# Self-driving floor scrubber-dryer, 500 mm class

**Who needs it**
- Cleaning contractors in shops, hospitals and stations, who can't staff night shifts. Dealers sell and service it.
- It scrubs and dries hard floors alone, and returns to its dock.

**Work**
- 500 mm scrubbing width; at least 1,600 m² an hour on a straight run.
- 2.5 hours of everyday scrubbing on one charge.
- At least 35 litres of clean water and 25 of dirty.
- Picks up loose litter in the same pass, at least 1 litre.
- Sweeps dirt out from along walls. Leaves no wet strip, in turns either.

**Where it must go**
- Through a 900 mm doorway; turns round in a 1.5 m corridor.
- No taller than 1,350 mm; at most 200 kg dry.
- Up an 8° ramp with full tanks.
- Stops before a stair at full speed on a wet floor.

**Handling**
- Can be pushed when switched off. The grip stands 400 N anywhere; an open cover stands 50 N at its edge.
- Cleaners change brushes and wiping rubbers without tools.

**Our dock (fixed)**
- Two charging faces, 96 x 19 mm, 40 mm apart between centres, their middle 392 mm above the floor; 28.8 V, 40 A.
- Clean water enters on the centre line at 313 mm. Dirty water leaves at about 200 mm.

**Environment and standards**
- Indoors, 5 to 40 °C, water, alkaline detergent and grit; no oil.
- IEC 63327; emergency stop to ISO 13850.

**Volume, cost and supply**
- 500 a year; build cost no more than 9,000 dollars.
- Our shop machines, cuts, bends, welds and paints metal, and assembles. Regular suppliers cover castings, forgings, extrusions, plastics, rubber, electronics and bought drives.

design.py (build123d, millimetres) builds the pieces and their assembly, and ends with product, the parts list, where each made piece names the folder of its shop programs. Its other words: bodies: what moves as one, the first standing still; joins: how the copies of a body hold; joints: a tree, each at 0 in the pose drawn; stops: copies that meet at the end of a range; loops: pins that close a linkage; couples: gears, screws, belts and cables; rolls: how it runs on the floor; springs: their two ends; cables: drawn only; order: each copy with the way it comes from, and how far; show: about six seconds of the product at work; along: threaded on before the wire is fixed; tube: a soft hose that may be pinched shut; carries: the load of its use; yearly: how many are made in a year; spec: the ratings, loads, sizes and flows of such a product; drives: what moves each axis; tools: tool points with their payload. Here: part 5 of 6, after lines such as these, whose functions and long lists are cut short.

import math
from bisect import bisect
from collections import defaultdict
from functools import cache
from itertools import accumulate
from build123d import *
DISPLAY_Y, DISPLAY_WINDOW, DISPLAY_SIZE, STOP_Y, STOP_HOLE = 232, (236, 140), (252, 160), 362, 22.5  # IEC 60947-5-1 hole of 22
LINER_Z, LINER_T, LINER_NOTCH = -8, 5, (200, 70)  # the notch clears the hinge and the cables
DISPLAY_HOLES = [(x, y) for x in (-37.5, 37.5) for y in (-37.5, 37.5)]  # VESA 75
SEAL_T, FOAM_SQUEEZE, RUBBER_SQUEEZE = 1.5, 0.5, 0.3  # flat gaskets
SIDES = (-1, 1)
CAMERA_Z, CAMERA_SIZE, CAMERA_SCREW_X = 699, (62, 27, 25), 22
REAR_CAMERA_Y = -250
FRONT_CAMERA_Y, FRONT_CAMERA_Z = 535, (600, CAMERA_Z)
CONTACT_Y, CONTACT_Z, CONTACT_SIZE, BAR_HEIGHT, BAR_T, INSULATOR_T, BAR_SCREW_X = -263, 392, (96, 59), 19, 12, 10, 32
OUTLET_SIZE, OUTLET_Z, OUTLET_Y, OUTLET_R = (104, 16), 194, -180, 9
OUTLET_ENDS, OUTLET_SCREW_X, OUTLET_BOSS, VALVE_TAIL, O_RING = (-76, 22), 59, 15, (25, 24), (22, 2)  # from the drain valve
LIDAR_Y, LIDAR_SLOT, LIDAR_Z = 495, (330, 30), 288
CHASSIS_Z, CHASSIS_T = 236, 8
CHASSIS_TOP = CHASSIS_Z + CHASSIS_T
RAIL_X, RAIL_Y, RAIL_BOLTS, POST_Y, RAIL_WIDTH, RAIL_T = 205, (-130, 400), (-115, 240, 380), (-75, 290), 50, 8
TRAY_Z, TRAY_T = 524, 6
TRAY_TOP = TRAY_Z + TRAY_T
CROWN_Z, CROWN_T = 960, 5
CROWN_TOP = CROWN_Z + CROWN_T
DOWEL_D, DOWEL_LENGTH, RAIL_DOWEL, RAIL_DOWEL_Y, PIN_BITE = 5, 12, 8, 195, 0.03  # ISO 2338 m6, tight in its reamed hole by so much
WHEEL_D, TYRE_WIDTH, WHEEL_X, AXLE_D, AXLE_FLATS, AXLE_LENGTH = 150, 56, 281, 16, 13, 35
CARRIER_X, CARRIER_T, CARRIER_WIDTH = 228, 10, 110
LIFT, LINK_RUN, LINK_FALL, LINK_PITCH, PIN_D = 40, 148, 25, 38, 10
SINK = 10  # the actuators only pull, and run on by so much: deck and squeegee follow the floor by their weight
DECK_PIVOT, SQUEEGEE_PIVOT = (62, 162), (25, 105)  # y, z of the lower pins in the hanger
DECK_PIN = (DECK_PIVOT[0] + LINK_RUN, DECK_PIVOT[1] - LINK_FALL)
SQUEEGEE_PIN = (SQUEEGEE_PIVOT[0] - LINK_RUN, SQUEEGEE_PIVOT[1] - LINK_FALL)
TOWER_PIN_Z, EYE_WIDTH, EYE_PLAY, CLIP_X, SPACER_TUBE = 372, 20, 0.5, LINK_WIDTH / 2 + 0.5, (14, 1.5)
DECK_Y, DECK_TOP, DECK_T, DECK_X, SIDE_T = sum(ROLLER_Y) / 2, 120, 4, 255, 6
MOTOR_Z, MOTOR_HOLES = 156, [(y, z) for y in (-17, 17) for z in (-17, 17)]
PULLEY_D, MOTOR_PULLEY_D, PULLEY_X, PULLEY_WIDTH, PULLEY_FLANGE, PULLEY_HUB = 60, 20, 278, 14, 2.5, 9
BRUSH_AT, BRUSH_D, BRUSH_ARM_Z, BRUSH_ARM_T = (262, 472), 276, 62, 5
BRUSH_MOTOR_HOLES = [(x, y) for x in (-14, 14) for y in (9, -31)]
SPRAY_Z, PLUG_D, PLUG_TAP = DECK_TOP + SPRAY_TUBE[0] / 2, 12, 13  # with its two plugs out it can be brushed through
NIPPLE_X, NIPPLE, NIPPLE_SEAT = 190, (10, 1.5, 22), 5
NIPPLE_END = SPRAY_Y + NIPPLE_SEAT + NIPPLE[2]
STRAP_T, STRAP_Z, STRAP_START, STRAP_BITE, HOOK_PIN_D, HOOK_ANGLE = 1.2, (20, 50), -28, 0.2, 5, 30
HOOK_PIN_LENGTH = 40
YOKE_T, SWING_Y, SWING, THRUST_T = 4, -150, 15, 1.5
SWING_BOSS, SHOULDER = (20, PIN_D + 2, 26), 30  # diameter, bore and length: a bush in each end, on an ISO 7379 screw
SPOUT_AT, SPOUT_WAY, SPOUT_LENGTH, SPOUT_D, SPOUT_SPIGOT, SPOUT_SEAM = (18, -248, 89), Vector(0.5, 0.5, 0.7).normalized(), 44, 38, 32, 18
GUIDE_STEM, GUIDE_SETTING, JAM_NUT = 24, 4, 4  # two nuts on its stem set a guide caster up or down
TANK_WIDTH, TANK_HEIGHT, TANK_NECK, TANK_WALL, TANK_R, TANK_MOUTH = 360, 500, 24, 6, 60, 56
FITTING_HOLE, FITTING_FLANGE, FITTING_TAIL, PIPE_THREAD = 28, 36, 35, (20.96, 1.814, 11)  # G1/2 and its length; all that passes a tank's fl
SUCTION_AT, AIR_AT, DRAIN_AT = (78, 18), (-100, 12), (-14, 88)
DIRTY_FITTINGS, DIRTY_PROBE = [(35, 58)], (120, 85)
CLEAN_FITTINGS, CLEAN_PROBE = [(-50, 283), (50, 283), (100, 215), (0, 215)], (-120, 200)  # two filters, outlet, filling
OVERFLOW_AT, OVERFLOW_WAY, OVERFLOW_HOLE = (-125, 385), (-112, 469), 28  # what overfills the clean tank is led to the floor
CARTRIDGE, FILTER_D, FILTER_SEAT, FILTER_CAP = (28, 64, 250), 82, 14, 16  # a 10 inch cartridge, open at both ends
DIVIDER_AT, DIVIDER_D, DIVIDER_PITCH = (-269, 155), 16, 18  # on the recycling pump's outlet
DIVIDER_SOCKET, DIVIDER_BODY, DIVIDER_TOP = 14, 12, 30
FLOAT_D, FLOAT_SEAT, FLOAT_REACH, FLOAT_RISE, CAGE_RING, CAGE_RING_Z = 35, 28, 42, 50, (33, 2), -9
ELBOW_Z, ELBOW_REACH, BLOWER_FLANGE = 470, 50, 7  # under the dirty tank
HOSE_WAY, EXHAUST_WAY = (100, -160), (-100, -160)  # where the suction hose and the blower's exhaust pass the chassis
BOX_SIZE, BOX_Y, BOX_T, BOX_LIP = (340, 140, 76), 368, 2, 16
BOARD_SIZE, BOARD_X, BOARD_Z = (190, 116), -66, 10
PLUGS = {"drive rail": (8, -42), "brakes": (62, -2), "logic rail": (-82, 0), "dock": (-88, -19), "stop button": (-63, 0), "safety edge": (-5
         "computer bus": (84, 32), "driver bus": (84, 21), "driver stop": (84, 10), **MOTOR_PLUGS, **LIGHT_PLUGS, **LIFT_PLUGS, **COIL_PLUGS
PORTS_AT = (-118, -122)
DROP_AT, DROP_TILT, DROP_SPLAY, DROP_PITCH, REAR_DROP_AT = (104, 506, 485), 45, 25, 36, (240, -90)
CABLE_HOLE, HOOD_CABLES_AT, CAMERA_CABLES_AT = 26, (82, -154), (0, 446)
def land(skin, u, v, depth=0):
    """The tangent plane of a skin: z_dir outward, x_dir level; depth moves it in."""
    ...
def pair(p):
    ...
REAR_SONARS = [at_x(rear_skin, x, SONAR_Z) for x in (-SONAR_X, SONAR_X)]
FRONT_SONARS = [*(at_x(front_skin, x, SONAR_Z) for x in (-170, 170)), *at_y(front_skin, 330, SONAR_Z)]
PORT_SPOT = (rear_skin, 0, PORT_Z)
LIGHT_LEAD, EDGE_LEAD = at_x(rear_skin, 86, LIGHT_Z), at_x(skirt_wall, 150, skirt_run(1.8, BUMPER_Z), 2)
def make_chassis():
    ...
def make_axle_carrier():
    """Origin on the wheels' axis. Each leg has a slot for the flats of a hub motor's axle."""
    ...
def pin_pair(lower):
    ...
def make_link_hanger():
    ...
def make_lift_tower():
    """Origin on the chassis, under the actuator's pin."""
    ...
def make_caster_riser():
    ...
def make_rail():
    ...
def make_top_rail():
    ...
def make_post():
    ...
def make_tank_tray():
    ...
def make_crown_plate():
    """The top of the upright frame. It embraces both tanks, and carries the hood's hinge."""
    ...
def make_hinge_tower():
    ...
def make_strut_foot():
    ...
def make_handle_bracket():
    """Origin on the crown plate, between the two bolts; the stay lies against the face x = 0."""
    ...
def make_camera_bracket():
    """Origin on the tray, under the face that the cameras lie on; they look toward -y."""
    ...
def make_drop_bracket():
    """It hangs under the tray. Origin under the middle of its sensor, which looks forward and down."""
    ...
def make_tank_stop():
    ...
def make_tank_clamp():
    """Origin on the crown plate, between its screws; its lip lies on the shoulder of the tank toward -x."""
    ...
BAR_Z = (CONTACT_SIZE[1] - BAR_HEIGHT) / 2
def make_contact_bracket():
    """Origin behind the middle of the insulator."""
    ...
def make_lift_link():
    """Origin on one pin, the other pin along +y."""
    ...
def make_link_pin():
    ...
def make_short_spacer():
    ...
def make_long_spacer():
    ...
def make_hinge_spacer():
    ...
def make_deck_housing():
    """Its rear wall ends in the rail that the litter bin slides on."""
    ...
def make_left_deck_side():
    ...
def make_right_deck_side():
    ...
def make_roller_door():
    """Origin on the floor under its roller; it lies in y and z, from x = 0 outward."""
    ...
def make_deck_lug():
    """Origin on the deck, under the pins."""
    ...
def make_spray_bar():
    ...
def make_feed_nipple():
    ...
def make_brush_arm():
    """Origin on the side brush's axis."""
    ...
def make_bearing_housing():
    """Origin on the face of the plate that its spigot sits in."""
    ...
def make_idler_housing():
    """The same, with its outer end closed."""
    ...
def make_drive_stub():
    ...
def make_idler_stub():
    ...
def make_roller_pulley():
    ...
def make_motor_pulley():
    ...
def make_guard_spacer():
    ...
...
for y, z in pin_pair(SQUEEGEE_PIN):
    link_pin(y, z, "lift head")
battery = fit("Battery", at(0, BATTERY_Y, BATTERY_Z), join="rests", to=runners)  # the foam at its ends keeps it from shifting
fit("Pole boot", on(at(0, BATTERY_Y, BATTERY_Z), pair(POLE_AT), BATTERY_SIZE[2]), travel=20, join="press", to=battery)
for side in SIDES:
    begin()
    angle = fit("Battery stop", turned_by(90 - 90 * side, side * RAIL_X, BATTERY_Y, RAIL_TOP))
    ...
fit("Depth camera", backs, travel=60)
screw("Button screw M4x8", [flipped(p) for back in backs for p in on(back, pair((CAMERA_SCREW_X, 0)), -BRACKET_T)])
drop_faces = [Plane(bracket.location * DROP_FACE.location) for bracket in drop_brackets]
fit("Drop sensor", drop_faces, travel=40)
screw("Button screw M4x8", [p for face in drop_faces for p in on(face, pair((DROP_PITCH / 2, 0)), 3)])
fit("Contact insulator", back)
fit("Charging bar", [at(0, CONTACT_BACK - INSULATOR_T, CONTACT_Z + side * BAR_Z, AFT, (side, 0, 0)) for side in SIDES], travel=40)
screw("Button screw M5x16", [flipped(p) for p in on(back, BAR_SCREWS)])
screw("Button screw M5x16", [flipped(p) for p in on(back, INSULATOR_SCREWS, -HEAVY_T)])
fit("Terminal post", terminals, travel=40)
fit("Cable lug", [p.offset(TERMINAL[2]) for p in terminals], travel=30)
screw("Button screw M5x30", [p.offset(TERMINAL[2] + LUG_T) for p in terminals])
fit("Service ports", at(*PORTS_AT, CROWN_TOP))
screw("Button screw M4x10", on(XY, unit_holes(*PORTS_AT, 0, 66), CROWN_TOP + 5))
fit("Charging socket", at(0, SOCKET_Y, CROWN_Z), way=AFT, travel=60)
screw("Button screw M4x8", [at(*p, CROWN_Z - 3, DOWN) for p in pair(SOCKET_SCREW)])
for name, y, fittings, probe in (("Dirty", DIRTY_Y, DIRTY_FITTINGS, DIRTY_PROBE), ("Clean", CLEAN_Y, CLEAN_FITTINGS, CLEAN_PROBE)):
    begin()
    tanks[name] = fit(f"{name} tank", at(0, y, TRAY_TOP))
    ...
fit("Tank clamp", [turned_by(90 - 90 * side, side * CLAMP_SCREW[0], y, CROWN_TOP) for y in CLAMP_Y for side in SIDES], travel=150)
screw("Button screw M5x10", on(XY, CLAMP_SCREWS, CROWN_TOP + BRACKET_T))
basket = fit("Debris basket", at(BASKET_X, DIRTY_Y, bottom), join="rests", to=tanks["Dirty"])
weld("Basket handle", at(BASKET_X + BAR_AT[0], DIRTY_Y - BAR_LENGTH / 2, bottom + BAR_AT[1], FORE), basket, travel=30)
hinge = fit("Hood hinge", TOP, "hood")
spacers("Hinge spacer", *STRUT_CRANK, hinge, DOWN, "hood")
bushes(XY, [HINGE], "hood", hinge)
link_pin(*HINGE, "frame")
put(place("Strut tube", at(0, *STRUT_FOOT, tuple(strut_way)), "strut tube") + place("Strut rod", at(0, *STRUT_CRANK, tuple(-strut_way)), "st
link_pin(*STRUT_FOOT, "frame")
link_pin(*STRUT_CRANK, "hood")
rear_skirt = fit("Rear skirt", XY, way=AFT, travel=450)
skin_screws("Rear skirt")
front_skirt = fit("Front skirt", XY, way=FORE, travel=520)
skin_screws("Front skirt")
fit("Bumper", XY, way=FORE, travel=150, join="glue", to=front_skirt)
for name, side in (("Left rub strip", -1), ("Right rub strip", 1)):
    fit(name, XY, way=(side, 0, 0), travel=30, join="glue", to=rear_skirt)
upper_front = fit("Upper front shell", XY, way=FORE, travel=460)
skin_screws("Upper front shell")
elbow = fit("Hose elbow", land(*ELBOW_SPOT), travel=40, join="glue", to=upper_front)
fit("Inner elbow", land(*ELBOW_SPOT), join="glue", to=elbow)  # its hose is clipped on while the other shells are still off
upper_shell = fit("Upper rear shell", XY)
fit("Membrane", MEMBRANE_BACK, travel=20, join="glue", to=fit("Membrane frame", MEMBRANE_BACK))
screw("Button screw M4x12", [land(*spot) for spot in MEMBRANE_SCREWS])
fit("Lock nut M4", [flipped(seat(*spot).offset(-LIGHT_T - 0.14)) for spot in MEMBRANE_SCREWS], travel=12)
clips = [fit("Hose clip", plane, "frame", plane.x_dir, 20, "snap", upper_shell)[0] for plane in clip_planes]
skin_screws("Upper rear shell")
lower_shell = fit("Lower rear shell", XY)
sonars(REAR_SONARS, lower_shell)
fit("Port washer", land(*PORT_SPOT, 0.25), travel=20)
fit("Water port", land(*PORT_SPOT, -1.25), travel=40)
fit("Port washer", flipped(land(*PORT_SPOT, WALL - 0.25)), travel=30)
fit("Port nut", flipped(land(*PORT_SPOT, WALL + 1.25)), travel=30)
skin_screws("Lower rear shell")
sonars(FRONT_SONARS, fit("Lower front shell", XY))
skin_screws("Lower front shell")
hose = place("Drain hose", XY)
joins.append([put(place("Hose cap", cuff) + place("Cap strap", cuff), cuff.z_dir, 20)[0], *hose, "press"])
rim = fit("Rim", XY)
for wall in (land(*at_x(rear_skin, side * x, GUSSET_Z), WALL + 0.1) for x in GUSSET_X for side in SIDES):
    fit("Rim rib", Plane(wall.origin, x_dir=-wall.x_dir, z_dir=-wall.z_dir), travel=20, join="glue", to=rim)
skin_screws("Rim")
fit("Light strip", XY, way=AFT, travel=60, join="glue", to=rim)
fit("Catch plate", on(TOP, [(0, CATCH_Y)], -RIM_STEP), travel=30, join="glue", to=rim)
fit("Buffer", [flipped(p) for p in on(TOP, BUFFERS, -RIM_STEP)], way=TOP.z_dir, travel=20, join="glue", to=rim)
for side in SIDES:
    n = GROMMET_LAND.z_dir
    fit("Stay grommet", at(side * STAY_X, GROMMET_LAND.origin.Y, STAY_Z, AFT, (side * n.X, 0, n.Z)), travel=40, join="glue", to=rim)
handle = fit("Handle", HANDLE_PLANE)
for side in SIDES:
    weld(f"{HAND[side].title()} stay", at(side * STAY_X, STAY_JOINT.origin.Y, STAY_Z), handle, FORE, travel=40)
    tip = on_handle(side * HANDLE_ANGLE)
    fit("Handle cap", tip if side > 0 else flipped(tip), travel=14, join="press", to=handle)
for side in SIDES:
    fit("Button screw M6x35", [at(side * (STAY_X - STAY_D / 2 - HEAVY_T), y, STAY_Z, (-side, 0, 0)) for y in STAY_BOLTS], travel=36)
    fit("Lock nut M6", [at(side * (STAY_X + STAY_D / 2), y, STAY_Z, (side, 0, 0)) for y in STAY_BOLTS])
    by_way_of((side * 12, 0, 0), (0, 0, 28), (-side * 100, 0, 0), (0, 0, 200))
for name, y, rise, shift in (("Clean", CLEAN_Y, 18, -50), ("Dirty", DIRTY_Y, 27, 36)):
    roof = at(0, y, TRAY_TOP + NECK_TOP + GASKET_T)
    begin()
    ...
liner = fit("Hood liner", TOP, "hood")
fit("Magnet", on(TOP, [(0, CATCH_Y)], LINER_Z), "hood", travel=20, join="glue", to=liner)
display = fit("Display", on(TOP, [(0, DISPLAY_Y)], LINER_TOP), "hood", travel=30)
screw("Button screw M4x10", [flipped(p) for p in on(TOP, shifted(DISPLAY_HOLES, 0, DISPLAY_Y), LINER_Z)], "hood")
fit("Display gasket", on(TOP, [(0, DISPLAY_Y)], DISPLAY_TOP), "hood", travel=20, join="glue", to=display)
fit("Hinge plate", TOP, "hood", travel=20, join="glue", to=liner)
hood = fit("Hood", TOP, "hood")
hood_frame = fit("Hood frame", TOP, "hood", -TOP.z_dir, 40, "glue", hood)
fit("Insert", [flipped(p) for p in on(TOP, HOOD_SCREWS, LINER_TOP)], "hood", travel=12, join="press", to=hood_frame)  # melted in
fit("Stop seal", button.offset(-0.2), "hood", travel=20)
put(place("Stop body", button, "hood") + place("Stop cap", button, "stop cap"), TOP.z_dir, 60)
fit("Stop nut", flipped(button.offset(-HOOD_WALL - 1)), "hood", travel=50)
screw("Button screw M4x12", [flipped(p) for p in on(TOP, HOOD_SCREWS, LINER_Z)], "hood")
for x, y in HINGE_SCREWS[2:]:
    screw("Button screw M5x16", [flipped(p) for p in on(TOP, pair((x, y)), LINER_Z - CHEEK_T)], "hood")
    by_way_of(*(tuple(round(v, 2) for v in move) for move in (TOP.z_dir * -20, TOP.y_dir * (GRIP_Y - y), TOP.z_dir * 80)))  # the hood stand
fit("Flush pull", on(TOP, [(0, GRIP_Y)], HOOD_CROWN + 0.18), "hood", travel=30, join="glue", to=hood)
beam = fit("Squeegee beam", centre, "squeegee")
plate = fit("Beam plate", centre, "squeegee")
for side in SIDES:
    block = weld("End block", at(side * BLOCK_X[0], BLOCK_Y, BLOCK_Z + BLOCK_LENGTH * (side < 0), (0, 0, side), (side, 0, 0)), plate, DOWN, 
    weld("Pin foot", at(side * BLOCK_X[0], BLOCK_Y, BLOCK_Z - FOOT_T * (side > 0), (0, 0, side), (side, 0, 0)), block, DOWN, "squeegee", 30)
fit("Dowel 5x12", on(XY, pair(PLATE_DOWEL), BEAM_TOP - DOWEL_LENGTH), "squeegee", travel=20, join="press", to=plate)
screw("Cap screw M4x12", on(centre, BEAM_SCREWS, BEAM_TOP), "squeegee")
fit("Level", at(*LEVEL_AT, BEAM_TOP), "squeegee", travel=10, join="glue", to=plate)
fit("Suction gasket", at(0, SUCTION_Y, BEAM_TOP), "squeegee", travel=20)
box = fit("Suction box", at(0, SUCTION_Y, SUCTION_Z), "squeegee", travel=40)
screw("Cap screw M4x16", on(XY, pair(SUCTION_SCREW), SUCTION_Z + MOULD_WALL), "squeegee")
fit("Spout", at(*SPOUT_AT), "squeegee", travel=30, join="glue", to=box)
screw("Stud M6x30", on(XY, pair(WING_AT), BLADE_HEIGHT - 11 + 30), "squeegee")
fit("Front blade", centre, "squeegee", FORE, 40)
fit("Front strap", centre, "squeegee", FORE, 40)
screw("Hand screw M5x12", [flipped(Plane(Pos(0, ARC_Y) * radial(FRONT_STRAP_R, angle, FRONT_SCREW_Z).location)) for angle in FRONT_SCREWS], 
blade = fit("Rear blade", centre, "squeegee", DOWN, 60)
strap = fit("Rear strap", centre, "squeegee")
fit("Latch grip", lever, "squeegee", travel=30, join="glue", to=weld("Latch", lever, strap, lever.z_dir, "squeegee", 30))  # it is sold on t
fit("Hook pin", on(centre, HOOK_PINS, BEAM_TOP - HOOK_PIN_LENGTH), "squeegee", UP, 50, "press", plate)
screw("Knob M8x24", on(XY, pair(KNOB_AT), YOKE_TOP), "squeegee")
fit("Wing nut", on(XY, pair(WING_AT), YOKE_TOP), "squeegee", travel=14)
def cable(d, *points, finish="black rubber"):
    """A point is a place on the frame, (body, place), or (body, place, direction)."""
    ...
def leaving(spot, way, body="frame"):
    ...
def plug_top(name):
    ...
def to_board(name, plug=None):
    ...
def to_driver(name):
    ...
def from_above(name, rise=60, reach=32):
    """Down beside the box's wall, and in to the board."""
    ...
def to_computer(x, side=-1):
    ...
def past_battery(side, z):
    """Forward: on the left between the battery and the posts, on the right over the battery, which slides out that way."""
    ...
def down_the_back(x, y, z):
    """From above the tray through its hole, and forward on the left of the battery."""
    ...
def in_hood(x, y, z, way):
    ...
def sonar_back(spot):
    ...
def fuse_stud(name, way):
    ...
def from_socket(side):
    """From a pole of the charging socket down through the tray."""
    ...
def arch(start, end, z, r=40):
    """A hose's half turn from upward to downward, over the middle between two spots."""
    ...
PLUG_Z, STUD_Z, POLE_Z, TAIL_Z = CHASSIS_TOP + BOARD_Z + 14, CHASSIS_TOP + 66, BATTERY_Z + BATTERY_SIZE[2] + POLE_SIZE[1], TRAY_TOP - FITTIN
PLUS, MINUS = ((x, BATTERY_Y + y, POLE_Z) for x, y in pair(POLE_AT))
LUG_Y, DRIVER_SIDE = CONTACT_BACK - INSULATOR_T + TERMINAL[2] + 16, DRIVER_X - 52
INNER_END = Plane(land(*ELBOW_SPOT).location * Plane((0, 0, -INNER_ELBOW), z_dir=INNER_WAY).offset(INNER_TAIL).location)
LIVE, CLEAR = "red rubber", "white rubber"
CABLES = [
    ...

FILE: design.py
    cable(7, leaving((11, LUG_Y, CONTACT_Z - BAR_Z), FORE), (32, -150, 408), (30, -50, 424), (52, 70, 448), leaving(MINUS, DOWN)),
    cable(7, *from_socket(1), leaving((138, -60, 444), FORE), (128, 170, 452), (40, 300, 430), (-160, 355, 425), (-248, 330, 365), fuse_stud("charging", DOWN), finish=LIVE),
    cable(7, *from_socket(-1), leaving((122, -60, 432), FORE), (104, 60, 446), (80, 108, 448), leaving(MINUS, DOWN)),
    *(cable(8, leaving((side * (CARRIER_X - AXLE_LENGTH), 0, WHEEL_D / 2), (-side, 0, 0)), (side * 150, -45, 120), leaving((side * 150, -90, CHASSIS_Z), UP), *way, *to_driver(f"{HAND[side]} wheel"))
      for side, way in ((-1, [(-167, -82, 295), *past_battery(-1, 325), (-130, 215, 322), (-60, 248, 296), (45, 250, 288)]), (1, [leaving((150, -90, 378), UP), *past_battery(1, 422), (108, 218, 375), (94, 246, 312)]))),
    *(cable(7, leaving((side * 125, DECK_Y - 31.5, MOTOR_Z), AFT, "deck"), ("deck", (side * 116, 170, 176)), leaving((side * 95, 205, CHASSIS_Z), (0, 0.3, 1)), *way, *to_board(name))
      for side, name, way in ((-1, "front roller", [(-88, 240, 280)]), (1, "rear roller", [(70, 245, 275), (-35, 258, 276)]))),
    *(cable(4, leaving((side * BRUSH_AT[0], 392, BRUSH_ARM_Z + BRUSH_ARM_T + 32.5), UP, "deck"), ("deck", (side * 240, 440, 140)), leaving((side * 196, 433, CHASSIS_Z), UP), (side * 160, 478, 284), (side * 85, 480 if side > 0 else 492, 290),
            *to_board(f"{HAND[side]} brush")) for side in SIDES),
    cable(4, leaving((40, DECK_PIN[0] + 13, TOWER_PIN_Z - 12), UP, "deck actuator"), (32, 244, 405), *from_above("deck lift")),
    cable(4, leaving((40, SQUEEGEE_PIN[0] + 13, TOWER_PIN_Z - 12), UP, "squeegee actuator"), (35, -72, 416), (10, 170, 420), (14, 250, 398), *from_above("squeegee lift")),
    cable(6, leaving((AIR_AT[0] + 42, AIR_AT[1], 425), RIGHT), (-32, 70, 420), (-38, 200, 420), (-54, 256, 380), *from_above("blower", 40)),
    cable(4, leaving((-256, 79, CHASSIS_TOP + 34), AFT), (-250, 58, 310), (-205, 130, 345), (-182, 200, 345), (-90, 244, 385), *from_above("recycling pump", 40, 24)),
    cable(4, leaving((256, 202, CHASSIS_TOP + 34), AFT), (248, 186, 305), (210, 225, 335), (120, 232, 345), *from_above("feed pump", 24, 28)),
    cable(3, leaving((250, 362, STUD_Z), UP), (215, 340, 350), (160, 290, 350), *from_above("solenoid valve", 34, 20)),
    cable(3, leaving((-25, OUTLET_Y, 285), (-1, 0, 0)), (-140, -130, 330), *past_battery(-1, 340), (-110, 226, 372), (-40, 262, 372), *from_above("drain valve", 36, 26)),
    *(cable(3, leaving((side * 104, 256, 275), (-side, 0, 0)), *to_board("main contactor" if side < 0 else "charging contactor")) for side in SIDES),
    *(cable(4, leaving((DRIVER_SIDE, BOX_Y + PLUGS[name][1], 265), (-1, 0, 0)), leaving(tuple(plug_top(name)), (-1, 0, 0))) for name in ("driver bus", "driver stop", "brakes")),
    *(cable(5, leaving((x, 424, CHASSIS_TOP + LID_Z + 28), FORE), (x, 474, 325), *to_board(name)) for x, name in ((-80, "computer"), (0, "computer bus"))),
    cable(5, leaving((-31, LIDAR_Y, 262), (-1, 0, 0)), (-58, 490, 300), (-48, 470, 345), *to_computer(-40, 1)),
    *(cable(4, leaving((0, FRONT_CAMERA_Y - CAMERA_SIZE[2], z), AFT), (x, 460, z - 35), leaving((x, CAMERA_CABLES_AT[1], TRAY_Z), DOWN), (4 * x, 462, 390), *to_computer(4 * x, 1)) for x, z in zip((-5, 5), FRONT_CAMERA_Z)),
    cable(4, leaving((0, REAR_CAMERA_Y + CAMERA_SIZE[2], CAMERA_Z), FORE), (-70, -165, 650), *down_the_back(6, 0, 415), (-100, 255, 385), *to_computer(-60)),
    cable(5, in_hood(-76, DISPLAY_Y - DISPLAY_SIZE[1] / 2, 1, AFT), in_hood(-76, 128, LINER_Z - 4, (0, -0.6, -1)), in_hood(-78, 80, -55, (0, -1, -0.6)), leaving((-82, -152, CROWN_Z), DOWN), (-110, -140, 860), *down_the_back(0, 6, 425), (-85, 255, 400), *to_computer(-45)),
    cable(4, in_hood(11, STOP_Y, 1, RIGHT), in_hood(136, 300, 1, AFT), in_hood(136, 160, 1, AFT), in_hood(112, 138, 1, (-1, -0.1, 0)), in_hood(86, 130, LINER_Z - 4, (-0.6, -0.4, -1)), in_hood(78, 80, -55, (0, -1, -0.6)),
          leaving((82, -152, CROWN_Z), DOWN), (20, -145, 820), *down_the_back(0, -6, 405), (-110, 240, 378), *from_above("stop button", 30, 26)),
    cable(5, leaving((PORTS_AT[0], PORTS_AT[1] - 15, CROWN_TOP + 18), (0.4, -1, 0)), leaving((-86, -156, CROWN_Z), DOWN), (-120, -145, 860), *down_the_back(-6, 0, 435), (-70, 255, 410), *to_computer(-30)),
    cable(3, leaving(tuple(land(*LIGHT_LEAD).origin), tuple(-land(*LIGHT_LEAD).z_dir)), leaving((86, -156, CROWN_Z), DOWN), (30, -170, 800), *down_the_back(5, -6, 396), (-100, 240, 392), *from_above("signal strip", 40, 26)),
    *(cable(3, sonar_back(spot), (side * 150, -140, 410), *past_battery(side, 362 if side < 0 else 414), (side * 100, 238, 380), *from_above(f"sonar {3.5 + side / 2:.0f}", 36, 25)) for side, spot in zip(SIDES, REAR_SONARS)),
    *(cable(3, sonar_back(spot), *way, *from_above(f"sonar {k}", 44, 28)) for k, spot, way in zip((2, 5, 6, 1), FRONT_SONARS, ([], [], [(150, 470, 385)], [(-170, 480, 385), (-110, 500, 362)]))),
    *(cable(3, leaving(tuple(face.from_local_coords((0, 9, 12))), tuple(face.y_dir)), (side * 80, 488, 440), *from_above(f"{HAND[side]} drop", 50, 22)) for side, face in zip(SIDES, drop_faces)),

    *(cable(3, leaving((side * (REAR_DROP_AT[0] - 9), REAR_DROP_AT[1], CHASSIS_Z - 14), (-side, 0, 0)), (side * 180, -96, 208), leaving((side * 150, -97, CHASSIS_Z), UP), *way, *from_above(f"{HAND[side]} rear drop", 44, 25))
      for side, way in ((-1, [(-168, -84, 325), *past_battery(-1, 351), (-100, 232, 366)]), (1, [leaving((150, -97, 385), UP), *past_battery(1, 442), (100, 245, 395)]))),
    cable(3, leaving(tuple(land(*EDGE_LEAD).origin), tuple(-land(*EDGE_LEAD).z_dir)), (165, 480, 160), leaving((186, 438, CHASSIS_Z), UP), (150, 462, 278), (102, 464, 284), *to_board("safety edge")),
    cable(3, leaving((*DIRTY_PROBE, TAIL_Z), DOWN), (100, 170, 455), (50, 248, 405), *from_above("dirty probe", 50, 24)),
    cable(3, leaving((*CLEAN_PROBE, TAIL_Z), DOWN), (-50, 250, 425), *from_above("clean probe", 70, 24)),
    # every hose has a worm-drive clip at each end
    # soil from the squeegee to the dirty tank, and from there to the drain hose and the dock
    cable(SPOUT_D, leaving(tuple(Vector(SPOUT_AT) + SPOUT_WAY * SPOUT_LENGTH), tuple(SPOUT_WAY), "squeegee"), leaving((*HOSE_WAY, CHASSIS_Z), (0.2, 0.35, 1)), (102, -135, 365), leaving((SUCTION_AT[0], SUCTION_AT[1] - ELBOW_REACH, ELBOW_Z), FORE)),
    cable(25, leaving((DRAIN_AT[0] - ELBOW_REACH, DRAIN_AT[1], ELBOW_Z), (-1, 0, 0)), leaving((-170, DRAIN_AT[1] + 4, ELBOW_Z - 8), (-1, 0.1, -0.1)), leaving(tuple(INNER_END.origin), tuple(-INNER_END.z_dir))),
    cable(25, leaving((DRAIN_AT[0], DRAIN_AT[1] - ELBOW_REACH, ELBOW_Z), AFT), (-6, -110, 452), leaving((0, OUTLET_Y, CHASSIS_TOP + 82), DOWN)),
    # the blower's exhaust and the clean tank's overflow, down through the chassis
    cable(SPOUT_D, leaving((AIR_AT[0], AIR_AT[1] - 76, TRAY_Z - 52), AFT), (-100, -176, 370), leaving((*EXHAUST_WAY, CHASSIS_TOP), DOWN)),
    cable(25, leaving((*OVERFLOW_AT, TRAY_TOP + OVERFLOW_PIPE[0]), DOWN), leaving((*OVERFLOW_WAY, CHASSIS_TOP + 80), DOWN), leaving((*OVERFLOW_WAY, CHASSIS_Z), DOWN), finish=CLEAR),
    # clean water from the dock to its tank, and from the strainer in it through pump and valve to the spray bar
    cable(12, leaving(tuple(land(*PORT_SPOT, 28.5).origin), tuple(-land(*PORT_SPOT).z_dir)), (60, -195, 365), (160, -110, 465), (150, 60, 478), (110, 150, 462), (25, 205, 448), leaving((*CLEAN_FITTINGS[3], TAIL_Z), UP), finish=CLEAR),
    cable(12, leaving((*CLEAN_FITTINGS[2], TAIL_Z), DOWN), (190, 232, 410), leaving((243, 278, CHASSIS_TOP + 78), DOWN), finish=CLEAR),
    cable(12, leaving((269, 278, CHASSIS_TOP + 78), UP), *arch((269, 278), (250, 340), CHASSIS_TOP + 124), leaving((250, 340, CHASSIS_TOP + 50), DOWN), finish=CLEAR),
    cable(12, leaving((250, 384, CHASSIS_TOP + 50), UP), *arch((250, 384), (188, 427), CHASSIS_TOP + 76), leaving((188, 427, CHASSIS_Z), DOWN), leaving((NIPPLE_X, NIPPLE_END, SPRAY_Z), AFT, "deck"), finish=CLEAR),
    # settled water from the strainer in the dirty tank through the filters
    cable(12, leaving((*DIRTY_FITTINGS[0], TAIL_Z), DOWN), (-15, 80, 428), (-140, 92, 420), (-228, 135, 385), leaving((-243, 155, CHASSIS_TOP + 78), DOWN), finish=CLEAR),
    *(cable(12, leaving(tuple(divider.from_local_coords((side * DIVIDER_PITCH / 2, 0, DIVIDER_TOP))), UP), *way, leaving((*fitting, TAIL_Z), UP), finish=CLEAR)
      for side, fitting, way in zip(SIDES, CLEAN_FITTINGS, ([(-205, 205, 438), (-105, 260, 432)], [(-205, 232, 425), (-110, 292, 432), (-10, 292, 436)]))),
]

if __name__ == "__main__":
    assembly = Compound(children=[
        *[p * make_chassis() for p in places["Chassis"]],  # Chassis
        *[p * make_axle_carrier() for p in places["Axle carrier"]],  # Axle carrier
        *[p * make_link_hanger() for p in places["Link hanger"]],  # Link hanger
        *[p * make_lift_tower() for p in places["Lift tower"]],  # Lift tower
        *[p * make_battery_cradle() for p in places["Battery cradle"]],  # Battery cradle
        *[p * make_caster_riser() for p in places["Caster riser"]],  # Caster riser
        *[p * make_ring(RAIL_DOWEL, 0, CHASSIS_T + RAIL_T) for p in places["Dowel 8x16"]],  # Dowel 8x16
        *[p * make_cable_grommet() for p in places["Cable grommet"]],  # Cable grommet
        *[p * make_hose_grommet() for p in places["Hose grommet"]],  # Hose grommet
        *[p * make_battery_runner() for p in places["Battery runner"]],  # Battery runner
        *[p * make_drop_sensor() for p in places["Drop sensor"]],  # Drop sensor
        *[p * make_screw("ISO7380", 4, 8) for p in places["Button screw M4x8"]],  # Button screw M4x8
        *[p * make_hub_stator() for p in places["Hub stator"]],  # Hub stator
        *[p * make_hub_rotor() for p in places["Hub rotor"]],  # Hub rotor
        *[p * make_brake_lever() for p in places["Brake lever"]],  # Brake lever
        *[p * make_tyre() for p in places["Tyre"]],  # Tyre
        *[p * make_ring(30, 17, 3) for p in places["Axle washer"]],  # Axle washer
        *[p * make_nut("ISO10511 M16x1.5") for p in places["Axle nut"]],  # Axle nut
        *[p * make_caster_plate() for p in places["Caster plate"]],  # Caster plate
        *[p * make_caster_fork() for p in places["Caster fork"]],  # Caster fork
        *[p * make_caster_wheel() for p in places["Caster wheel"]],  # Caster wheel
        *[p * make_screw("ISO4017", 8, 25) for p in places["Bolt M8x25"]],  # Bolt M8x25
        *[p * make_nut("ISO10511 M8") for p in places["Lock nut M8"]],  # Lock nut M8
        *[p * make_lift_link() for p in places["Lift link"]],  # Lift link
        *[p * make_flanged_bush() for p in places["Flanged bush"]],  # Flanged bush
        *[p * make_link_pin() for p in places["Link pin"]],  # Link pin
        *[p * make_e_clip(8, 16, 1) for p in places["Pin clip"]],  # Pin clip
        *[p * make_deck_actuator() for p in places["Deck actuator"]],  # Deck actuator
        *[p * make_deck_actuator_rod() for p in places["Deck actuator rod"]],  # Deck actuator rod
        *[p * make_long_spacer() for p in places["Long spacer"]],  # Long spacer
        *[p * make_squeegee_actuator() for p in places["Squeegee actuator"]],  # Squeegee actuator
        *[p * make_squeegee_actuator_rod() for p in places["Squeegee actuator rod"]],  # Squeegee actuator rod
        *[p * make_deck_housing() for p in places["Deck housing"]],  # Deck housing
        *[p * make_spray_bar() for p in places["Spray bar"]],  # Spray bar
        *[p * make_feed_nipple() for p in places["Feed nipple"]],  # Feed nipple
        *[p * make_screw("ISO4026", PLUG_D, 12) for p in places["Set screw M12x12"]],  # Set screw M12x12
        *[p * make_deck_lug() for p in places["Deck lug"]],  # Deck lug
        *[p * make_left_deck_side() for p in places["Left deck side"]],  # Left deck side
        *[p * make_brush_arm() for p in places["Brush arm"]],  # Brush arm
        *[p * make_right_deck_side() for p in places["Right deck side"]],  # Right deck side
        *[p * make_ring(DOWEL_D, 0, DOWEL_LENGTH) for p in places["Dowel 5x12"]],  # Dowel 5x12
        *[p * make_roller() for p in places["Roller brush"]],  # Roller brush
        *[p * make_roller_door() for p in places["Roller door"]],  # Roller door
        *[p * make_bearing_housing() for p in places["Bearing housing"]],  # Bearing housing
        *[p * make_idler_housing() for p in places["Idler housing"]],  # Idler housing
        *[p * make_bearing_ring(True) for p in places["Bearing outer ring"]],  # Bearing outer ring
        *[p * make_bearing_ring(False) for p in places["Bearing inner ring"]],  # Bearing inner ring
        *[p * make_idler_stub() for p in places["Idler stub"]],  # Idler stub
        *[p * make_e_clip(9, 18.5, 1.1) for p in places["Stub clip"]],  # Stub clip
        *[p * make_shaft_seal() for p in places["Shaft seal"]],  # Shaft seal
        *[p * make_screw("ISO7380", 4, 20) for p in places["Button screw M4x20"]],  # Button screw M4x20
        *[p * make_small_knob() for p in places["Knob M6x12"]],  # Knob M6x12
        *[p * make_drive_stub() for p in places["Drive stub"]],  # Drive stub
        *[p * make_roller_motor() for p in places["Roller motor"]],  # Roller motor
        *[p * make_roller_motor_shaft() for p in places["Roller motor shaft"]],  # Roller motor shaft
        *[p * make_screw("ISO4762", 5, 12) for p in places["Cap screw M5x12"]],  # Cap screw M5x12
        *[p * make_roller_pulley() for p in places["Roller pulley"]],  # Roller pulley
        *[p * make_screw("ISO4026", 5, 20) for p in places["Set screw M5x20"]],  # Set screw M5x20
        *[p * make_motor_pulley() for p in places["Motor pulley"]],  # Motor pulley
        *[p * make_screw("ISO4026", 4, 6) for p in places["Set screw M4x6"]],  # Set screw M4x6
        *[p * make_belt() for p in places["Belt"]],  # Belt
        *[p * make_guard_spacer() for p in places["Guard spacer"]],  # Guard spacer
        *[p * make_belt_guard() for p in places["Belt guard"]],  # Belt guard
        *[p * make_screw("ISO7380", 4, 40) for p in places["Button screw M4x40"]],  # Button screw M4x40
        *[p * make_brush_motor() for p in places["Brush motor"]],  # Brush motor
        *[p * make_brush_motor_shaft() for p in places["Brush motor shaft"]],  # Brush motor shaft
        *[p * make_screw("ISO7380", 4, 12) for p in places["Button screw M4x12"]],  # Button screw M4x12
        *[p * make_side_brush() for p in places["Side brush"]],  # Side brush
        *[p * make_short_spacer() for p in places["Short spacer"]],  # Short spacer
        *[p * make_litter_bin() for p in places["Litter bin"]],  # Litter bin
        *[p * make_lift_head() for p in places["Lift head"]],  # Lift head
        *[p * make_swing_boss() for p in places["Swing boss"]],  # Swing boss
        *[p * make_ring(36, PIN_D + 0.2, THRUST_T) for p in places["Thrust washer"]],  # Thrust washer
        *[p * make_squeegee_yoke() for p in places["Squeegee yoke"]],  # Squeegee yoke
        *[p * make_guide_bracket() for p in places["Guide bracket"]],  # Guide bracket
        *[p * make_shoulder_screw() for p in places["Shoulder screw"]],  # Shoulder screw
        *[p * make_screw("ISO4762", 8, 16) for p in places["Cap screw M8x16"]],  # Cap screw M8x16
        *[p * make_guide_stem() for p in places["Guide stem"]],  # Guide stem
        *[p * make_guide_fork() for p in places["Guide fork"]],  # Guide fork
        *[p * make_guide_wheel() for p in places["Guide wheel"]],  # Guide wheel
        *[p * make_nut("ISO4035 M8") for p in places["Jam nut"]],  # Jam nut
        *[p * make_centring_spring() for p in places["Centring spring"]],  # Centring spring
        *[p * make_dock_outlet() for p in places["Dock outlet"]],  # Dock outlet
        *[p * make_screw("ISO7380", 4, 10) for p in places["Button screw M4x10"]],  # Button screw M4x10
        *[p * make_pump() for p in places["Feed pump"]],  # Feed pump
        *[p * make_pump() for p in places["Recycling pump"]],  # Recycling pump
        *[p * make_hose_divider() for p in places["Hose divider"]],  # Hose divider
        *[p * make_solenoid_valve() for p in places["Solenoid valve"]],  # Solenoid valve
        *[p * make_contactor() for p in places["Contactor"]],  # Contactor
        *[p * make_fuse_block() for p in places["Fuse block"]],  # Fuse block
        *[p * make_drain_valve() for p in places["Drain valve"]],  # Drain valve
        *[p * make_o_ring(*O_RING) for p in places["Valve ring"]],  # Valve ring
        *[p * make_lidar() for p in places["Lidar"]],  # Lidar
        *[p * make_screw("ISO7380", 5, 10) for p in places["Button screw M5x10"]],  # Button screw M5x10
        *[p * make_control_box() for p in places["Control box"]],  # Control box
        *[p * make_ring(4.2, 3, BOARD_Z) for p in places["Standoff"]],  # Standoff
        *[p * make_clinch_nut() for p in places["Clinch nut"]],  # Clinch nut
        *[p * make_cable_entry(-1) for p in places["Rear cable entry"]],  # Rear cable entry
        *[p * make_cable_entry(1) for p in places["Front cable entry"]],  # Front cable entry
        *[p * make_wheel_driver() for p in places["Wheel driver"]],  # Wheel driver
        *[p * make_rail() for p in places["Rail"]],  # Rail
        *[p * make_post() for p in places["Post"]],  # Post
        *[p * make_tank_tray() for p in places["Tank tray"]],  # Tank tray
        *[p * make_top_rail() for p in places["Top rail"]],  # Top rail
        *[p * make_crown_plate() for p in places["Crown plate"]],  # Crown plate
        *[p * make_hinge_tower() for p in places["Hinge tower"]],  # Hinge tower
        *[p * make_strut_foot() for p in places["Strut foot"]],  # Strut foot
        *[p * make_handle_bracket() for p in places["Handle bracket"]],  # Handle bracket
        *[p * make_camera_bracket() for p in places["Camera bracket"]],  # Camera bracket
        *[p * make_contact_bracket() for p in places["Contact bracket"]],  # Contact bracket
        *[p * make_drop_bracket() for p in places["Drop bracket"]],  # Drop bracket
        *[p * make_tank_stop() for p in places["Tank stop"]],  # Tank stop
        *[p * make_blower() for p in places["Blower"]],  # Blower
        *[p * make_pipe_seal() for p in places["Pipe seal"]],  # Pipe seal
        *[p * make_screw("ISO7380", 5, 12) for p in places["Button screw M5x12"]],  # Button screw M5x12

        *[p * make_screw("ISO4017", 8, 16) for p in places["Bolt M8x16"]],  # Bolt M8x16
        *[p * make_battery() for p in places["Battery"]],  # Battery
        *[p * make_pole_boot() for p in places["Pole boot"]],  # Pole boot
        *[p * make_battery_stop() for p in places["Battery stop"]],  # Battery stop
        *[p * make_battery_pad() for p in places["Battery pad"]],  # Battery pad
        *[p * make_screw("ISO4762", 6, 10) for p in places["Cap screw M6x10"]],  # Cap screw M6x10
        *[p * make_power_board() for p in places["Power board"]],  # Power board
        *[p * make_screw("ISO7380", 3, 6) for p in places["Button screw M3x6"]],  # Button screw M3x6
        *[p * make_box_lid() for p in places["Box lid"]],  # Box lid
        *[p * make_box_gasket() for p in places["Box gasket"]],  # Box gasket
        *[p * make_computer() for p in places["Computer"]],  # Computer
        *[p * make_camera() for p in places["Depth camera"]],  # Depth camera
        *[p * make_contact_insulator() for p in places["Contact insulator"]],  # Contact insulator
        *[p * make_charging_bar() for p in places["Charging bar"]],  # Charging bar
        *[p * make_screw("ISO7380", 5, 16) for p in places["Button screw M5x16"]],  # Button screw M5x16
        *[p * make_terminal_post() for p in places["Terminal post"]],  # Terminal post
        *[p * make_cable_lug() for p in places["Cable lug"]],  # Cable lug
        *[p * make_screw("ISO7380", 5, 30) for p in places["Button screw M5x30"]],  # Button screw M5x30
        *[p * make_service_ports() for p in places["Service ports"]],  # Service ports
        *[p * make_charging_socket() for p in places["Charging socket"]],  # Charging socket
        *[p * make_dirty_tank() for p in places["Dirty tank"]],  # Dirty tank
        *[p * make_tank_fitting() for p in places["Tank fitting"]],  # Tank fitting
        *[p * make_probe_boss() for p in places["Probe boss"]],  # Probe boss
        *[p * make_ring(28, 21, SEAL_T) for p in places["Probe washer"]],  # Probe washer
        *[p * make_level_probe() for p in places["Level probe"]],  # Level probe
        *[p * make_suction_pipe() for p in places["Suction pipe"]],  # Suction pipe
        *[p * make_air_pipe() for p in places["Air pipe"]],  # Air pipe
        *[p * make_float_cage() for p in places["Float cage"]],  # Float cage
        *[p * make_o_ring(*CAGE_RING) for p in places["Cage ring"]],  # Cage ring
        *[p * make_float_ball() for p in places["Float ball"]],  # Float ball
        *[p * make_drain_stub() for p in places["Drain stub"]],  # Drain stub
        *[p * make_strainer() for p in places["Strainer"]],  # Strainer
        *[p * make_clean_tank() for p in places["Clean tank"]],  # Clean tank
        *[p * make_overflow_pipe() for p in places["Overflow pipe"]],  # Overflow pipe
        *[p * make_filter_housing() for p in places["Filter housing"]],  # Filter housing
        *[p * make_filter() for p in places["Filter"]],  # Filter
        *[p * make_filter_cap() for p in places["Filter cap"]],  # Filter cap
        *[p * make_fill_pipe() for p in places["Fill pipe"]],  # Fill pipe
        *[p * make_suction_elbow() for p in places["Suction elbow"]],  # Suction elbow
        *[p * make_drain_tee() for p in places["Drain tee"]],  # Drain tee
        *[p * make_debris_basket() for p in places["Debris basket"]],  # Debris basket
        *[p * make_basket_handle() for p in places["Basket handle"]],  # Basket handle
        *[p * make_tank_clamp() for p in places["Tank clamp"]],  # Tank clamp
        *[p * make_hood_hinge() for p in places["Hood hinge"]],  # Hood hinge
        *[p * make_hinge_spacer() for p in places["Hinge spacer"]],  # Hinge spacer
        *[p * make_strut_tube() for p in places["Strut tube"]],  # Strut tube
        *[p * make_strut_rod() for p in places["Strut rod"]],  # Strut rod
        *[p * make_rear_skirt() for p in places["Rear skirt"]],  # Rear skirt
        *[p * make_skin_screw() for p in places["Skin screw"]],  # Skin screw
        *[p * make_front_skirt() for p in places["Front skirt"]],  # Front skirt
        *[p * make_bumper() for p in places["Bumper"]],  # Bumper
        *[p * make_left_rub_strip() for p in places["Left rub strip"]],  # Left rub strip
        *[p * make_rub_strip() for p in places["Right rub strip"]],  # Right rub strip
        *[p * make_upper_rear_shell() for p in places["Upper rear shell"]],  # Upper rear shell
        *[p * make_membrane_frame() for p in places["Membrane frame"]],  # Membrane frame
        *[p * make_membrane() for p in places["Membrane"]],  # Membrane
        *[p * make_nut("ISO10511 M4") for p in places["Lock nut M4"]],  # Lock nut M4
        *[p * make_hose_clip() for p in places["Hose clip"]],  # Hose clip
        *[p * make_lower_rear_shell() for p in places["Lower rear shell"]],  # Lower rear shell
        *[p * make_sonar_holder() for p in places["Sonar holder"]],  # Sonar holder
        *[p * make_ring(14, 0, 9.5) for p in places["Sonar transducer"]],  # Sonar transducer
        *[p * make_ring(18, 12, 1.5) for p in places["Port washer"]],  # Port washer
        *[p * make_water_port() for p in places["Water port"]],  # Water port
        *[p * make_nut("ISO4035 M12x1") for p in places["Port nut"]],  # Port nut
        *[p * make_lower_front_shell() for p in places["Lower front shell"]],  # Lower front shell
        *[p * make_upper_front_shell() for p in places["Upper front shell"]],  # Upper front shell
        *[p * make_hose_elbow() for p in places["Hose elbow"]],  # Hose elbow
        *[p * make_inner_elbow() for p in places["Inner elbow"]],  # Inner elbow
        *[p * make_drain_hose() for p in places["Drain hose"]],  # Drain hose
        *[p * make_hose_cap() for p in places["Hose cap"]],  # Hose cap
        *[p * make_cap_strap() for p in places["Cap strap"]],  # Cap strap
        *[p * make_rim() for p in places["Rim"]],  # Rim
        *[p * make_rim_rib() for p in places["Rim rib"]],  # Rim rib
        *[p * make_light_strip() for p in places["Light strip"]],  # Light strip
        *[p * make_catch_plate() for p in places["Catch plate"]],  # Catch plate
        *[p * make_buffer() for p in places["Buffer"]],  # Buffer
        *[p * make_stay_grommet() for p in places["Stay grommet"]],  # Stay grommet
        *[p * make_handle() for p in places["Handle"]],  # Handle
        *[p * make_left_stay() for p in places["Left stay"]],  # Left stay
        *[p * make_handle_cap() for p in places["Handle cap"]],  # Handle cap
        *[p * make_right_stay() for p in places["Right stay"]],  # Right stay
        *[p * make_screw("ISO7380", 6, 35) for p in places["Button screw M6x35"]],  # Button screw M6x35
        *[p * make_nut("ISO10511 M6") for p in places["Lock nut M6"]],  # Lock nut M6
        *[p * make_clean_lid() for p in places["Clean lid"]],  # Clean lid
        *[p * make_clean_gasket() for p in places["Clean gasket"]],  # Clean gasket
        *[p * make_lid_pull() for p in places["Lid pull"]],  # Lid pull
        *[p * make_dirty_lid() for p in places["Dirty lid"]],  # Dirty lid
        *[p * make_deflector() for p in places["Deflector"]],  # Deflector
        *[p * make_dirty_gasket() for p in places["Dirty gasket"]],  # Dirty gasket
        *[p * make_hood_liner() for p in places["Hood liner"]],  # Hood liner
        *[p * make_ring(12, 0, LINER_T) for p in places["Magnet"]],  # Magnet
        *[p * make_display() for p in places["Display"]],  # Display
        *[p * make_display_gasket() for p in places["Display gasket"]],  # Display gasket
        *[p * make_hinge_plate() for p in places["Hinge plate"]],  # Hinge plate
        *[p * make_hood() for p in places["Hood"]],  # Hood
        *[p * make_hood_frame() for p in places["Hood frame"]],  # Hood frame
        *[p * make_insert() for p in places["Insert"]],  # Insert
        *[p * make_ring(30, 22.2, 1.2) for p in places["Stop seal"]],  # Stop seal
        *[p * make_stop_body() for p in places["Stop body"]],  # Stop body
        *[p * make_stop_cap() for p in places["Stop cap"]],  # Stop cap
        *[p * make_nut("M22x1") for p in places["Stop nut"]],  # Stop nut
        *[p * make_flush_pull() for p in places["Flush pull"]],  # Flush pull
        *[p * make_squeegee_beam() for p in places["Squeegee beam"]],  # Squeegee beam
        *[p * make_beam_plate() for p in places["Beam plate"]],  # Beam plate
        *[p * make_end_block() for p in places["End block"]],  # End block
        *[p * make_pin_foot() for p in places["Pin foot"]],  # Pin foot
        *[p * make_screw("ISO4762", 4, 12) for p in places["Cap screw M4x12"]],  # Cap screw M4x12
        *[p * make_level() for p in places["Level"]],  # Level
        *[p * make_suction_gasket() for p in places["Suction gasket"]],  # Suction gasket
        *[p * make_suction_box() for p in places["Suction box"]],  # Suction box
        *[p * make_screw("ISO4762", 4, 16) for p in places["Cap screw M4x16"]],  # Cap screw M4x16
        *[p * make_spout() for p in places["Spout"]],  # Spout
        *[p * make_screw("ISO4026", 6, 30) for p in places["Stud M6x30"]],  # Stud M6x30
        *[p * make_front_blade() for p in places["Front blade"]],  # Front blade
        *[p * make_front_strap() for p in places["Front strap"]],  # Front strap
        *[p * make_rear_blade() for p in places["Rear blade"]],  # Rear blade
        *[p * make_rear_strap() for p in places["Rear strap"]],  # Rear strap
        *[p * make_latch() for p in places["Latch"]],  # Latch
        *[p * make_latch_grip() for p in places["Latch grip"]],  # Latch grip
        *[p * make_ring(HOOK_PIN_D, 0, HOOK_PIN_LENGTH) for p in places["Hook pin"]],  # Hook pin
        *[p * make_knob() for p in places["Knob M8x24"]],  # Knob M8x24
        *[p * make_wing_nut() for p in places["Wing nut"]],  # Wing nut
        *[p * make_hand_screw(4) for p in places["Hand screw M4x12"]],  # Hand screw M4x12
        *[p * make_hand_screw(5) for p in places["Hand screw M5x12"]],  # Hand screw M5x12
    ])


# ---------------------------------------------------------------- the product
def made(material, finish, *names, **words):
    return {name: {"folder": name.lower().replace(" ", "_"), "material": material, "finish": finish, **words} for name in names}


def bought(what, material, **parts):
    """The parts of one bought unit: name = (finish, grams, further words)."""
    return {name.replace("_", " "): {"bought": what, "material": material, "finish": part[0], "grams": part[1], **(part[2] if len(part) > 2 else {})} for name, part in parts.items()}


def threads(d, pitch, points, a, b, male=False):
    return {"threads": [{"male": male, "d": d, "pitch": pitch, "from": [*p, a], "to": [*p, b]} for p in points]}


def joint(name, kind, on_body, moves, where, axis, **words):
    return {"name": name, "type": kind, "on": on_body, "moves": moves, "at": list(where), "axis": list(axis), **words}


def lift(name, carried, pivot, pin):
    """The joints and loops of a parallelogram and its actuator."""
    (low, high), (near, far), top = ([(0, *p) for p in pin_pair(pivot)], [(0, *p) for p in pin_pair(pin)], (0, pin[0], TOWER_PIN_Z))
    return ([joint(f"lower {name} link", "hinge", "frame", f"lower {name} link", low, RIGHT), joint(f"upper {name} link", "hinge", "frame", f"upper {name} link", high, RIGHT),
             joint(f"{name} level", "hinge", f"lower {name} link", carried, near, RIGHT), joint(f"{name} actuator", "hinge", "frame", f"{name} actuator", top, RIGHT),
             joint(f"{name} lift", "slide", f"{name} actuator", f"{name} rod", far, UP, range=[-SINK, LIFT])],
            [{"between": [body, carried], "at": list(far), "axis": RIGHT} for body in (f"upper {name} link", f"{name} rod")])


WHITE, GREY, BLACK, RED, STEEL, RUBBER = "#e9e8f2 plastic", "#8f95ad plastic", "black plastic", "#b8203a plastic", "stainless steel", "black rubber"
DECK_JOINTS, DECK_LOOPS = lift("deck", "deck", DECK_PIVOT, DECK_PIN)
SQUEEGEE_JOINTS, SQUEEGEE_LOOPS = lift("squeegee", "lift head", SQUEEGEE_PIVOT, SQUEEGEE_PIN)
STANDARDS = {"Button screw": "ISO7380", "Cap screw": "ISO4762", "Bolt": "ISO4017", "Set screw": "ISO4026", "Stud": "ISO4026", "Lock nut": "ISO10511"}
BELT_RATIO = PULLEY_D / MOTOR_PULLEY_D
SCREWED_IN = threads(*PIPE_THREAD[:2], [(0, 0)], -THREAD_LENGTH, 0, True)

product = {
    "name": "Autonomous floor scrubber-dryer",
    "yearly": 500,
    "pieces": {
        **made("mild steel S235", "black paint", "Chassis", "Axle carrier", "Link hanger", "Lift tower", "Caster riser", "Rail", "Post", "Top rail", "Tank tray", "Crown plate", "Hinge tower", "Strut foot",
               "Long spacer", "Handle bracket", "Camera bracket", "Drop bracket", "Contact bracket", "Tank stop", "Tank clamp", "Battery cradle", "Battery stop"),
        **made("galvanised steel DX51D", "zinc steel", "Control box", "Box lid"),
        **made("mild steel S235", "#8f95ad paint", "Handle", "Left stay", "Right stay"),
        **made("stainless steel 304", STEEL, "Lift link", "Short spacer", "Hinge spacer", "Swing boss", "Deck housing", "Left deck side", "Right deck side", "Roller door", "Deck lug", "Spray bar", "Feed nipple", "Brush arm", "Guard spacer", "Belt guard",
               "Litter bin", "Front strap", "Rear strap", "Squeegee yoke", "Lift head", "Guide bracket", "Hood hinge", "Hinge plate", "Membrane frame", "Debris basket", "Basket handle", "Centring spring"),
        **made("stainless steel 303", STEEL, "Drive stub", "Idler stub"),
        **made("stainless steel 420", STEEL, "Link pin"),
        **made("stainless steel 430", STEEL, "Catch plate"),
        **made("aluminium 6061-T6", "aluminium", "Bearing housing", "Idler housing", "Roller pulley", "Motor pulley", "Squeegee beam", "Beam plate", "End block", "Pin foot"),
        **made("rubber NR", "#b8203a rubber", "Rear blade", "Front blade"),
        **made("rubber EPDM", RUBBER, "Stay grommet", "Membrane", "Suction gasket"),
        **made("foam", "black foam", "Dirty gasket", "Clean gasket", "Display gasket", "Box gasket", "Battery pad"),
        **made("ABS", WHITE, "Lower rear shell", "Upper rear shell", "Lower front shell", "Upper front shell", "Rim rib"),
        **made("ABS", GREY, "Rear skirt", "Front skirt", "Rim", "Hood", "Hood liner", "Hood frame"),
        **made("ABS", BLACK, "Suction box", "Dock outlet", "Dirty lid", "Clean lid", "Deflector", "Battery runner"),
        **made("acetal (POM)", "#4a4652 plastic", "Contact insulator"),
        **made("acetal (POM)", WHITE, "Water port", **threads(12, 1, [(0, 0)], PORT_PROFILE[4][1], -2, True)),
        **made("copper", "copper", "Charging bar", "Terminal post"),
        **made("HDPE", BLACK, "Dirty tank", "Clean tank"),
        **made("HDPE", "grey plastic", "Suction pipe", "Air pipe", "Drain stub", "Overflow pipe"),
        **made("FR4", "green plastic", "Power board"),
        **{name: {"bought": f"{standard} {name.split()[-1]}", "finish": STEEL} for name in places for kind, standard in STANDARDS.items() if name.startswith(kind)},
        **{name: {"bought": standard, "finish": STEEL} for name, standard in (
            ("Axle washer", "ISO7089 M16"), ("Axle nut", "ISO10511 M16x1.5"), ("Jam nut", "ISO4035 M8"), ("Port nut", "ISO4035 M12x1"), ("Pin clip", "DIN6799 8"), ("Stub clip", "DIN6799 9"), ("Wing nut", "DIN315 M6"), ("Hook pin", "ISO2338 5x40"),
            ("Standoff", "STANDOFF M3x10"), ("Clinch nut", "CLINCH M4"), ("Magnet", "MAGNET 12x5"), ("Dowel 5x12", "ISO2338 5x12"), ("Dowel 8x16", "ISO2338 8x16"))},
        **{name: {"bought": f"ORING {bore}x{cord}", "finish": RUBBER} for name, (bore, cord) in (("Valve ring", O_RING), ("Cage ring", CAGE_RING))},
        **bought("ball bearing S6901-2RS 12 x 24 x 6, stainless, sealed", "stainless steel 420", Bearing_outer_ring=(STEEL, 7), Bearing_inner_ring=(STEEL, 4)),
        **bought("shaft seal DIN 3760 15 x 24 x 5, stainless spring", "rubber NBR", Shaft_seal=(RUBBER, 2)),

        **bought("flanged button screw ISO 7380-2 M4 x 10, stainless", "stainless steel 304", Skin_screw=(STEEL, 1.7, threads(4, 0.7, [(0, 0)], -10, 0, True))),
        "Insert": {"bought": "INSERT M4x8", "finish": "brass"},
        "Buffer": {"bought": "FOOT 10x2", "finish": "grey rubber"},
        **bought("geared hub servo motor 24 V 250 W, 130 rpm, 6 inch, with encoder, spring-applied brake and release lever", "steel", Hub_stator=(STEEL, 2850, threads(AXLE_D, 1.5, [(0, 0)], -HUB - AXLE_LENGTH, -HUB, True)),
                 Hub_rotor=("black paint", 1500), Brake_lever=("black paint", 50), Tyre=("#9a97a0 rubber", 340, {"material": "TPU"})),
        **bought("swivel castor 100 mm, 150 kg, plate 92 x 66", "steel", Caster_plate=("zinc steel", 330), Caster_fork=("zinc steel", 200), Caster_wheel=("grey plastic", 230, {"material": "PA6"})),
        **bought("swivel castor 46 mm, stainless, stem M8", "stainless steel 304", Guide_stem=(STEEL, 60, threads(8, 1.25, [(0, 0)], GUIDE_STEM, 0, True)), Guide_fork=(STEEL, 70), Guide_wheel=("grey plastic", 22, {"material": "PA6"})),
        **bought("linear actuator 24 V 36 W, 750 N, stroke 50, pull only, with end switches", "aluminium", Deck_actuator=("aluminium", 640), Deck_actuator_rod=(STEEL, 130)),
        **bought("linear actuator 24 V 30 W, 500 N, stroke 50, pull only, with end switches", "aluminium", Squeegee_actuator=("aluminium", 690), Squeegee_actuator_rod=(STEEL, 180)),
        **bought("permanent-magnet motor 24 V 150 W, 2700 rpm, 63 mm", "steel", Roller_motor=("black paint", 2000, threads(5, 0.8, MOTOR_HOLES, 0, -10)), Roller_motor_shaft=(STEEL, 26)),
        **bought("worm gear motor 24 V 30 W, 120 rpm", "steel", Brush_motor=("zinc steel", 400, threads(4, 0.7, BRUSH_MOTOR_HOLES, 0, 9)), Brush_motor_shaft=(STEEL, 18, threads(4, 0.7, [(0, 0)], -BRUSH_SHAFT, 10 - BRUSH_SHAFT))),
        **bought("gas strut 120 N, 15/6, with a sprung sleeve that locks it when extended, for 1000 N", "steel", Strut_tube=("black paint", 85), Strut_rod=("chrome", 90)),
        **bought("emergency stop switch 22 mm, 24 V, two break contacts, twist to release", "PA6", Stop_body=("yellow plastic", 24, threads(22, 1, [(0, 0)], -20, 0, True)), Stop_cap=("red plastic", 12)),
        **bought("ring nut M22 x 1", "PA6", Stop_nut=(BLACK, 1.5, threads(22, 1, [(0, 0)], 0, 5))),
        **bought("toggle latch, adjustable, stainless", "stainless steel 304", Latch=(STEEL, 22)),
        **bought("finger loop for the toggle latch", "PVC", Latch_grip=(RED, 2)),
        **bought("ultrasonic range sensor 12 V, 40 kHz, with holder", "ABS", Sonar_holder=(RUBBER, 8, {"material": "silicone"}), Sonar_transducer=("aluminium", 4, {"material": "aluminium"})),
        **bought("roller brush 100 x 500, nylon bristles", "PP", Roller_brush=("white plastic", 1150)),
        **bought("side brush 276, nylon bristles", "PA6", Side_brush=(BLACK, 110)),
        **bought("poly-V belt 4 PJ 346, elastic", "rubber CR", Belt=(RUBBER, 11)),
        **bought("flanged plain bush 10 x 12 x 5", "acetal (POM)", Flanged_bush=("dark grey plastic", 0.5)),
        **bought("thrust washer 10 x 36 x 1.5", "acetal (POM)", Thrust_washer=("dark grey plastic", 2)),
        **bought("sealing washer 12 x 18 x 1.5", "rubber EPDM", Port_washer=("white rubber", 0.3)),
        **bought("shoulder screw ISO 7379 10 x 30, M8, stainless", "stainless steel 304", Shoulder_screw=(STEEL, 34, threads(8, 1.25, [(0, 0)], -SHOULDER - 14, -SHOULDER, True))),
        "Knob M8x24": bought("star knob 36, stud M8 x 24", "PA6", Knob=(BLACK, 26, threads(8, 1.25, [(0, 0)], -24, 0, True)))["Knob"],
        "Knob M6x12": bought("knurled knob 28, stainless stud M6 x 12", "PA6", Knob=(BLACK, 12, threads(6, 1, [(0, 0)], -12, 0, True)))["Knob"],
        **bought("knurled screw DIN 464 M4 x 12, stainless", "stainless steel 303", Hand_screw_M4x12=(STEEL, 8, threads(4, 0.7, [(0, 0)], -12, 0, True))),
        **bought("knurled screw DIN 464 M5 x 12, stainless", "stainless steel 303", Hand_screw_M5x12=(STEEL, 16, threads(5, 0.8, [(0, 0)], -12, 0, True))),
        **bought("lithium iron phosphate battery 25.6 V 60 Ah with protection board and thermistor", "ABS", Battery=(BLACK, 16000)),
        **bought("bypass vacuum blower 24 V 300 W, with a brushed permanent-magnet motor, two wires", "aluminium", Blower=("dark grey paint", 1800)),
        **bought("diaphragm pump 24 V 30 W, 2 l/min, with a pressure switch at 2 bar and a thermal cut-out", "PP", Feed_pump=(BLACK, 600), Recycling_pump=(BLACK, 600)),
        **bought("two-way hose divider, 10 bar, push-fit socket 10 mm with collet and O-ring, two 10 mm tails", "acetal (POM)", Hose_divider=(BLACK, 8)),
        **bought("solenoid valve 24 V 6 W, 10 mm tails", "PA6", Solenoid_valve=(BLACK, 130)),
        **bought("motorised ball valve 24 V 5 W, 25 mm, two wires, shuts without power", "PVC", Drain_valve=("blue plastic", 380)),
        **bought("suction strainer 80 mesh, G1/2", "PP", Strainer=(BLACK, 22, SCREWED_IN)),
        **bought("riser pipe G1/2 x 500", "PP", Fill_pipe=(BLACK, 80, SCREWED_IN)),
        **bought("filter housing 10 inch, 4 bar, inlet G1/2", "PP", Filter_housing=("blue plastic", 260, {"threads": SCREWED_IN["threads"] + threads(FILTER_D, 3, [(0, 0)], FILTER_TOP - 1, FILTER_TOP - FILTER_CAP - 2, True)["threads"]})),
        **bought("screw cap for the filter housing, with O-ring", "PP", Filter_cap=(BLACK, 45, threads(FILTER_D, 3, [(0, 0)], -FILTER_CAP, 0))),
        **bought("float shut-off with mesh cage, for a 40 mm pipe", "PP", Float_cage=(BLACK, 42), Float_ball=("white plastic", 4)),
        **bought("contactor 24 V 100 A, sealed, with terminal cover", "PA6", Contactor=(BLACK, 300)),
        **bought("fuse block with cover, and fuses of 80 A, 50 A and 7.5 A", "PA6", Fuse_block=(BLACK, 160)),
        **bought("boot for a battery pole", "rubber EPDM", Pole_boot=(RUBBER, 5)),
        **bought("charging socket 24 V 50 A, two shrouded poles", "PC", Charging_socket=("red plastic", 35)),
        **bought("cable lug 10 mm2, M5, angled", "copper", Cable_lug=("tin", 8)),
        **bought("dual servo driver 24 V 2 x 15 A, 30 A peak, CAN, with enable and forward-limit inputs", "aluminium", Wheel_driver=("black paint", 430)),
        **bought("fanless navigation computer 12 V 35 W", "aluminium", Computer=("black paint", 1500)),
        **bought("lidar sensor 12 V 3 W, 25 m", "ABS", Lidar=(BLACK, 190)),
        **bought("depth camera 5 V 2 W, USB", "aluminium", Depth_camera=(BLACK, 60, threads(4, 0.7, pair((CAMERA_SCREW_X, 0)), 0, 8))),
        **bought("infrared drop sensor 5 V, time of flight, 1.3 m, sealed", "ABS", Drop_sensor=(BLACK, 10)),
        **bought("service panel with main switch 24 V, USB and Ethernet sockets", "ABS", Service_ports=(BLACK, 70)),
        **bought("touch display 10.1 inch, 12 V 6 W, VESA 75", "glass", Display=("#14161c plastic", 720, threads(4, 0.7, DISPLAY_HOLES, 0, 8))),
        **bought("flush pull 110 x 40", "ABS", Flush_pull=(GREY, 16)),
        **bought("LED signal strip 24 V 3 W, smoked", "PVC", Light_strip=(BLACK, 16)),
        **bought("safety edge switch 24 V, 26 x 20, normally closed", "rubber EPDM", Bumper=(RUBBER, 400)),
        **bought("rub strip 14 x 6, self-adhesive", "rubber EPDM", Left_rub_strip=(RUBBER, 11), Right_rub_strip=(RUBBER, 11)),
        **bought("level probe 12 V, 480 long, G1/2", "PP", Level_probe=(BLACK, 70, threads(*PIPE_THREAD[:2], [(0, 0)], PROBE_SEAT + THREAD_LENGTH, PROBE_SEAT, True))),
        **bought("weld-in tank fitting G1/2, 10 mm tail", "HDPE", Tank_fitting=(BLACK, 9, threads(*PIPE_THREAD[:2], [(0, 0)], TANK_WALL, FITTING_FOOT))),
        **bought("weld-in tank boss G1/2", "HDPE", Probe_boss=(BLACK, 6, threads(*PIPE_THREAD[:2], [(0, 0)], FITTING_FOOT, TANK_WALL))),
        **bought("sealing washer 21 x 28 x 1.5", "rubber EPDM", Probe_washer=(RUBBER, 0.5)),
        **bought("cable grommet 26", "rubber EPDM", Cable_grommet=(RUBBER, 2)),
        **bought("split cable entry plate IP65, snap-in, 27 cables", "TPE", Rear_cable_entry=(RUBBER, 60)),
        **bought("split cable entry plate IP65, snap-in, 11 cables", "TPE", Front_cable_entry=(RUBBER, 63)),
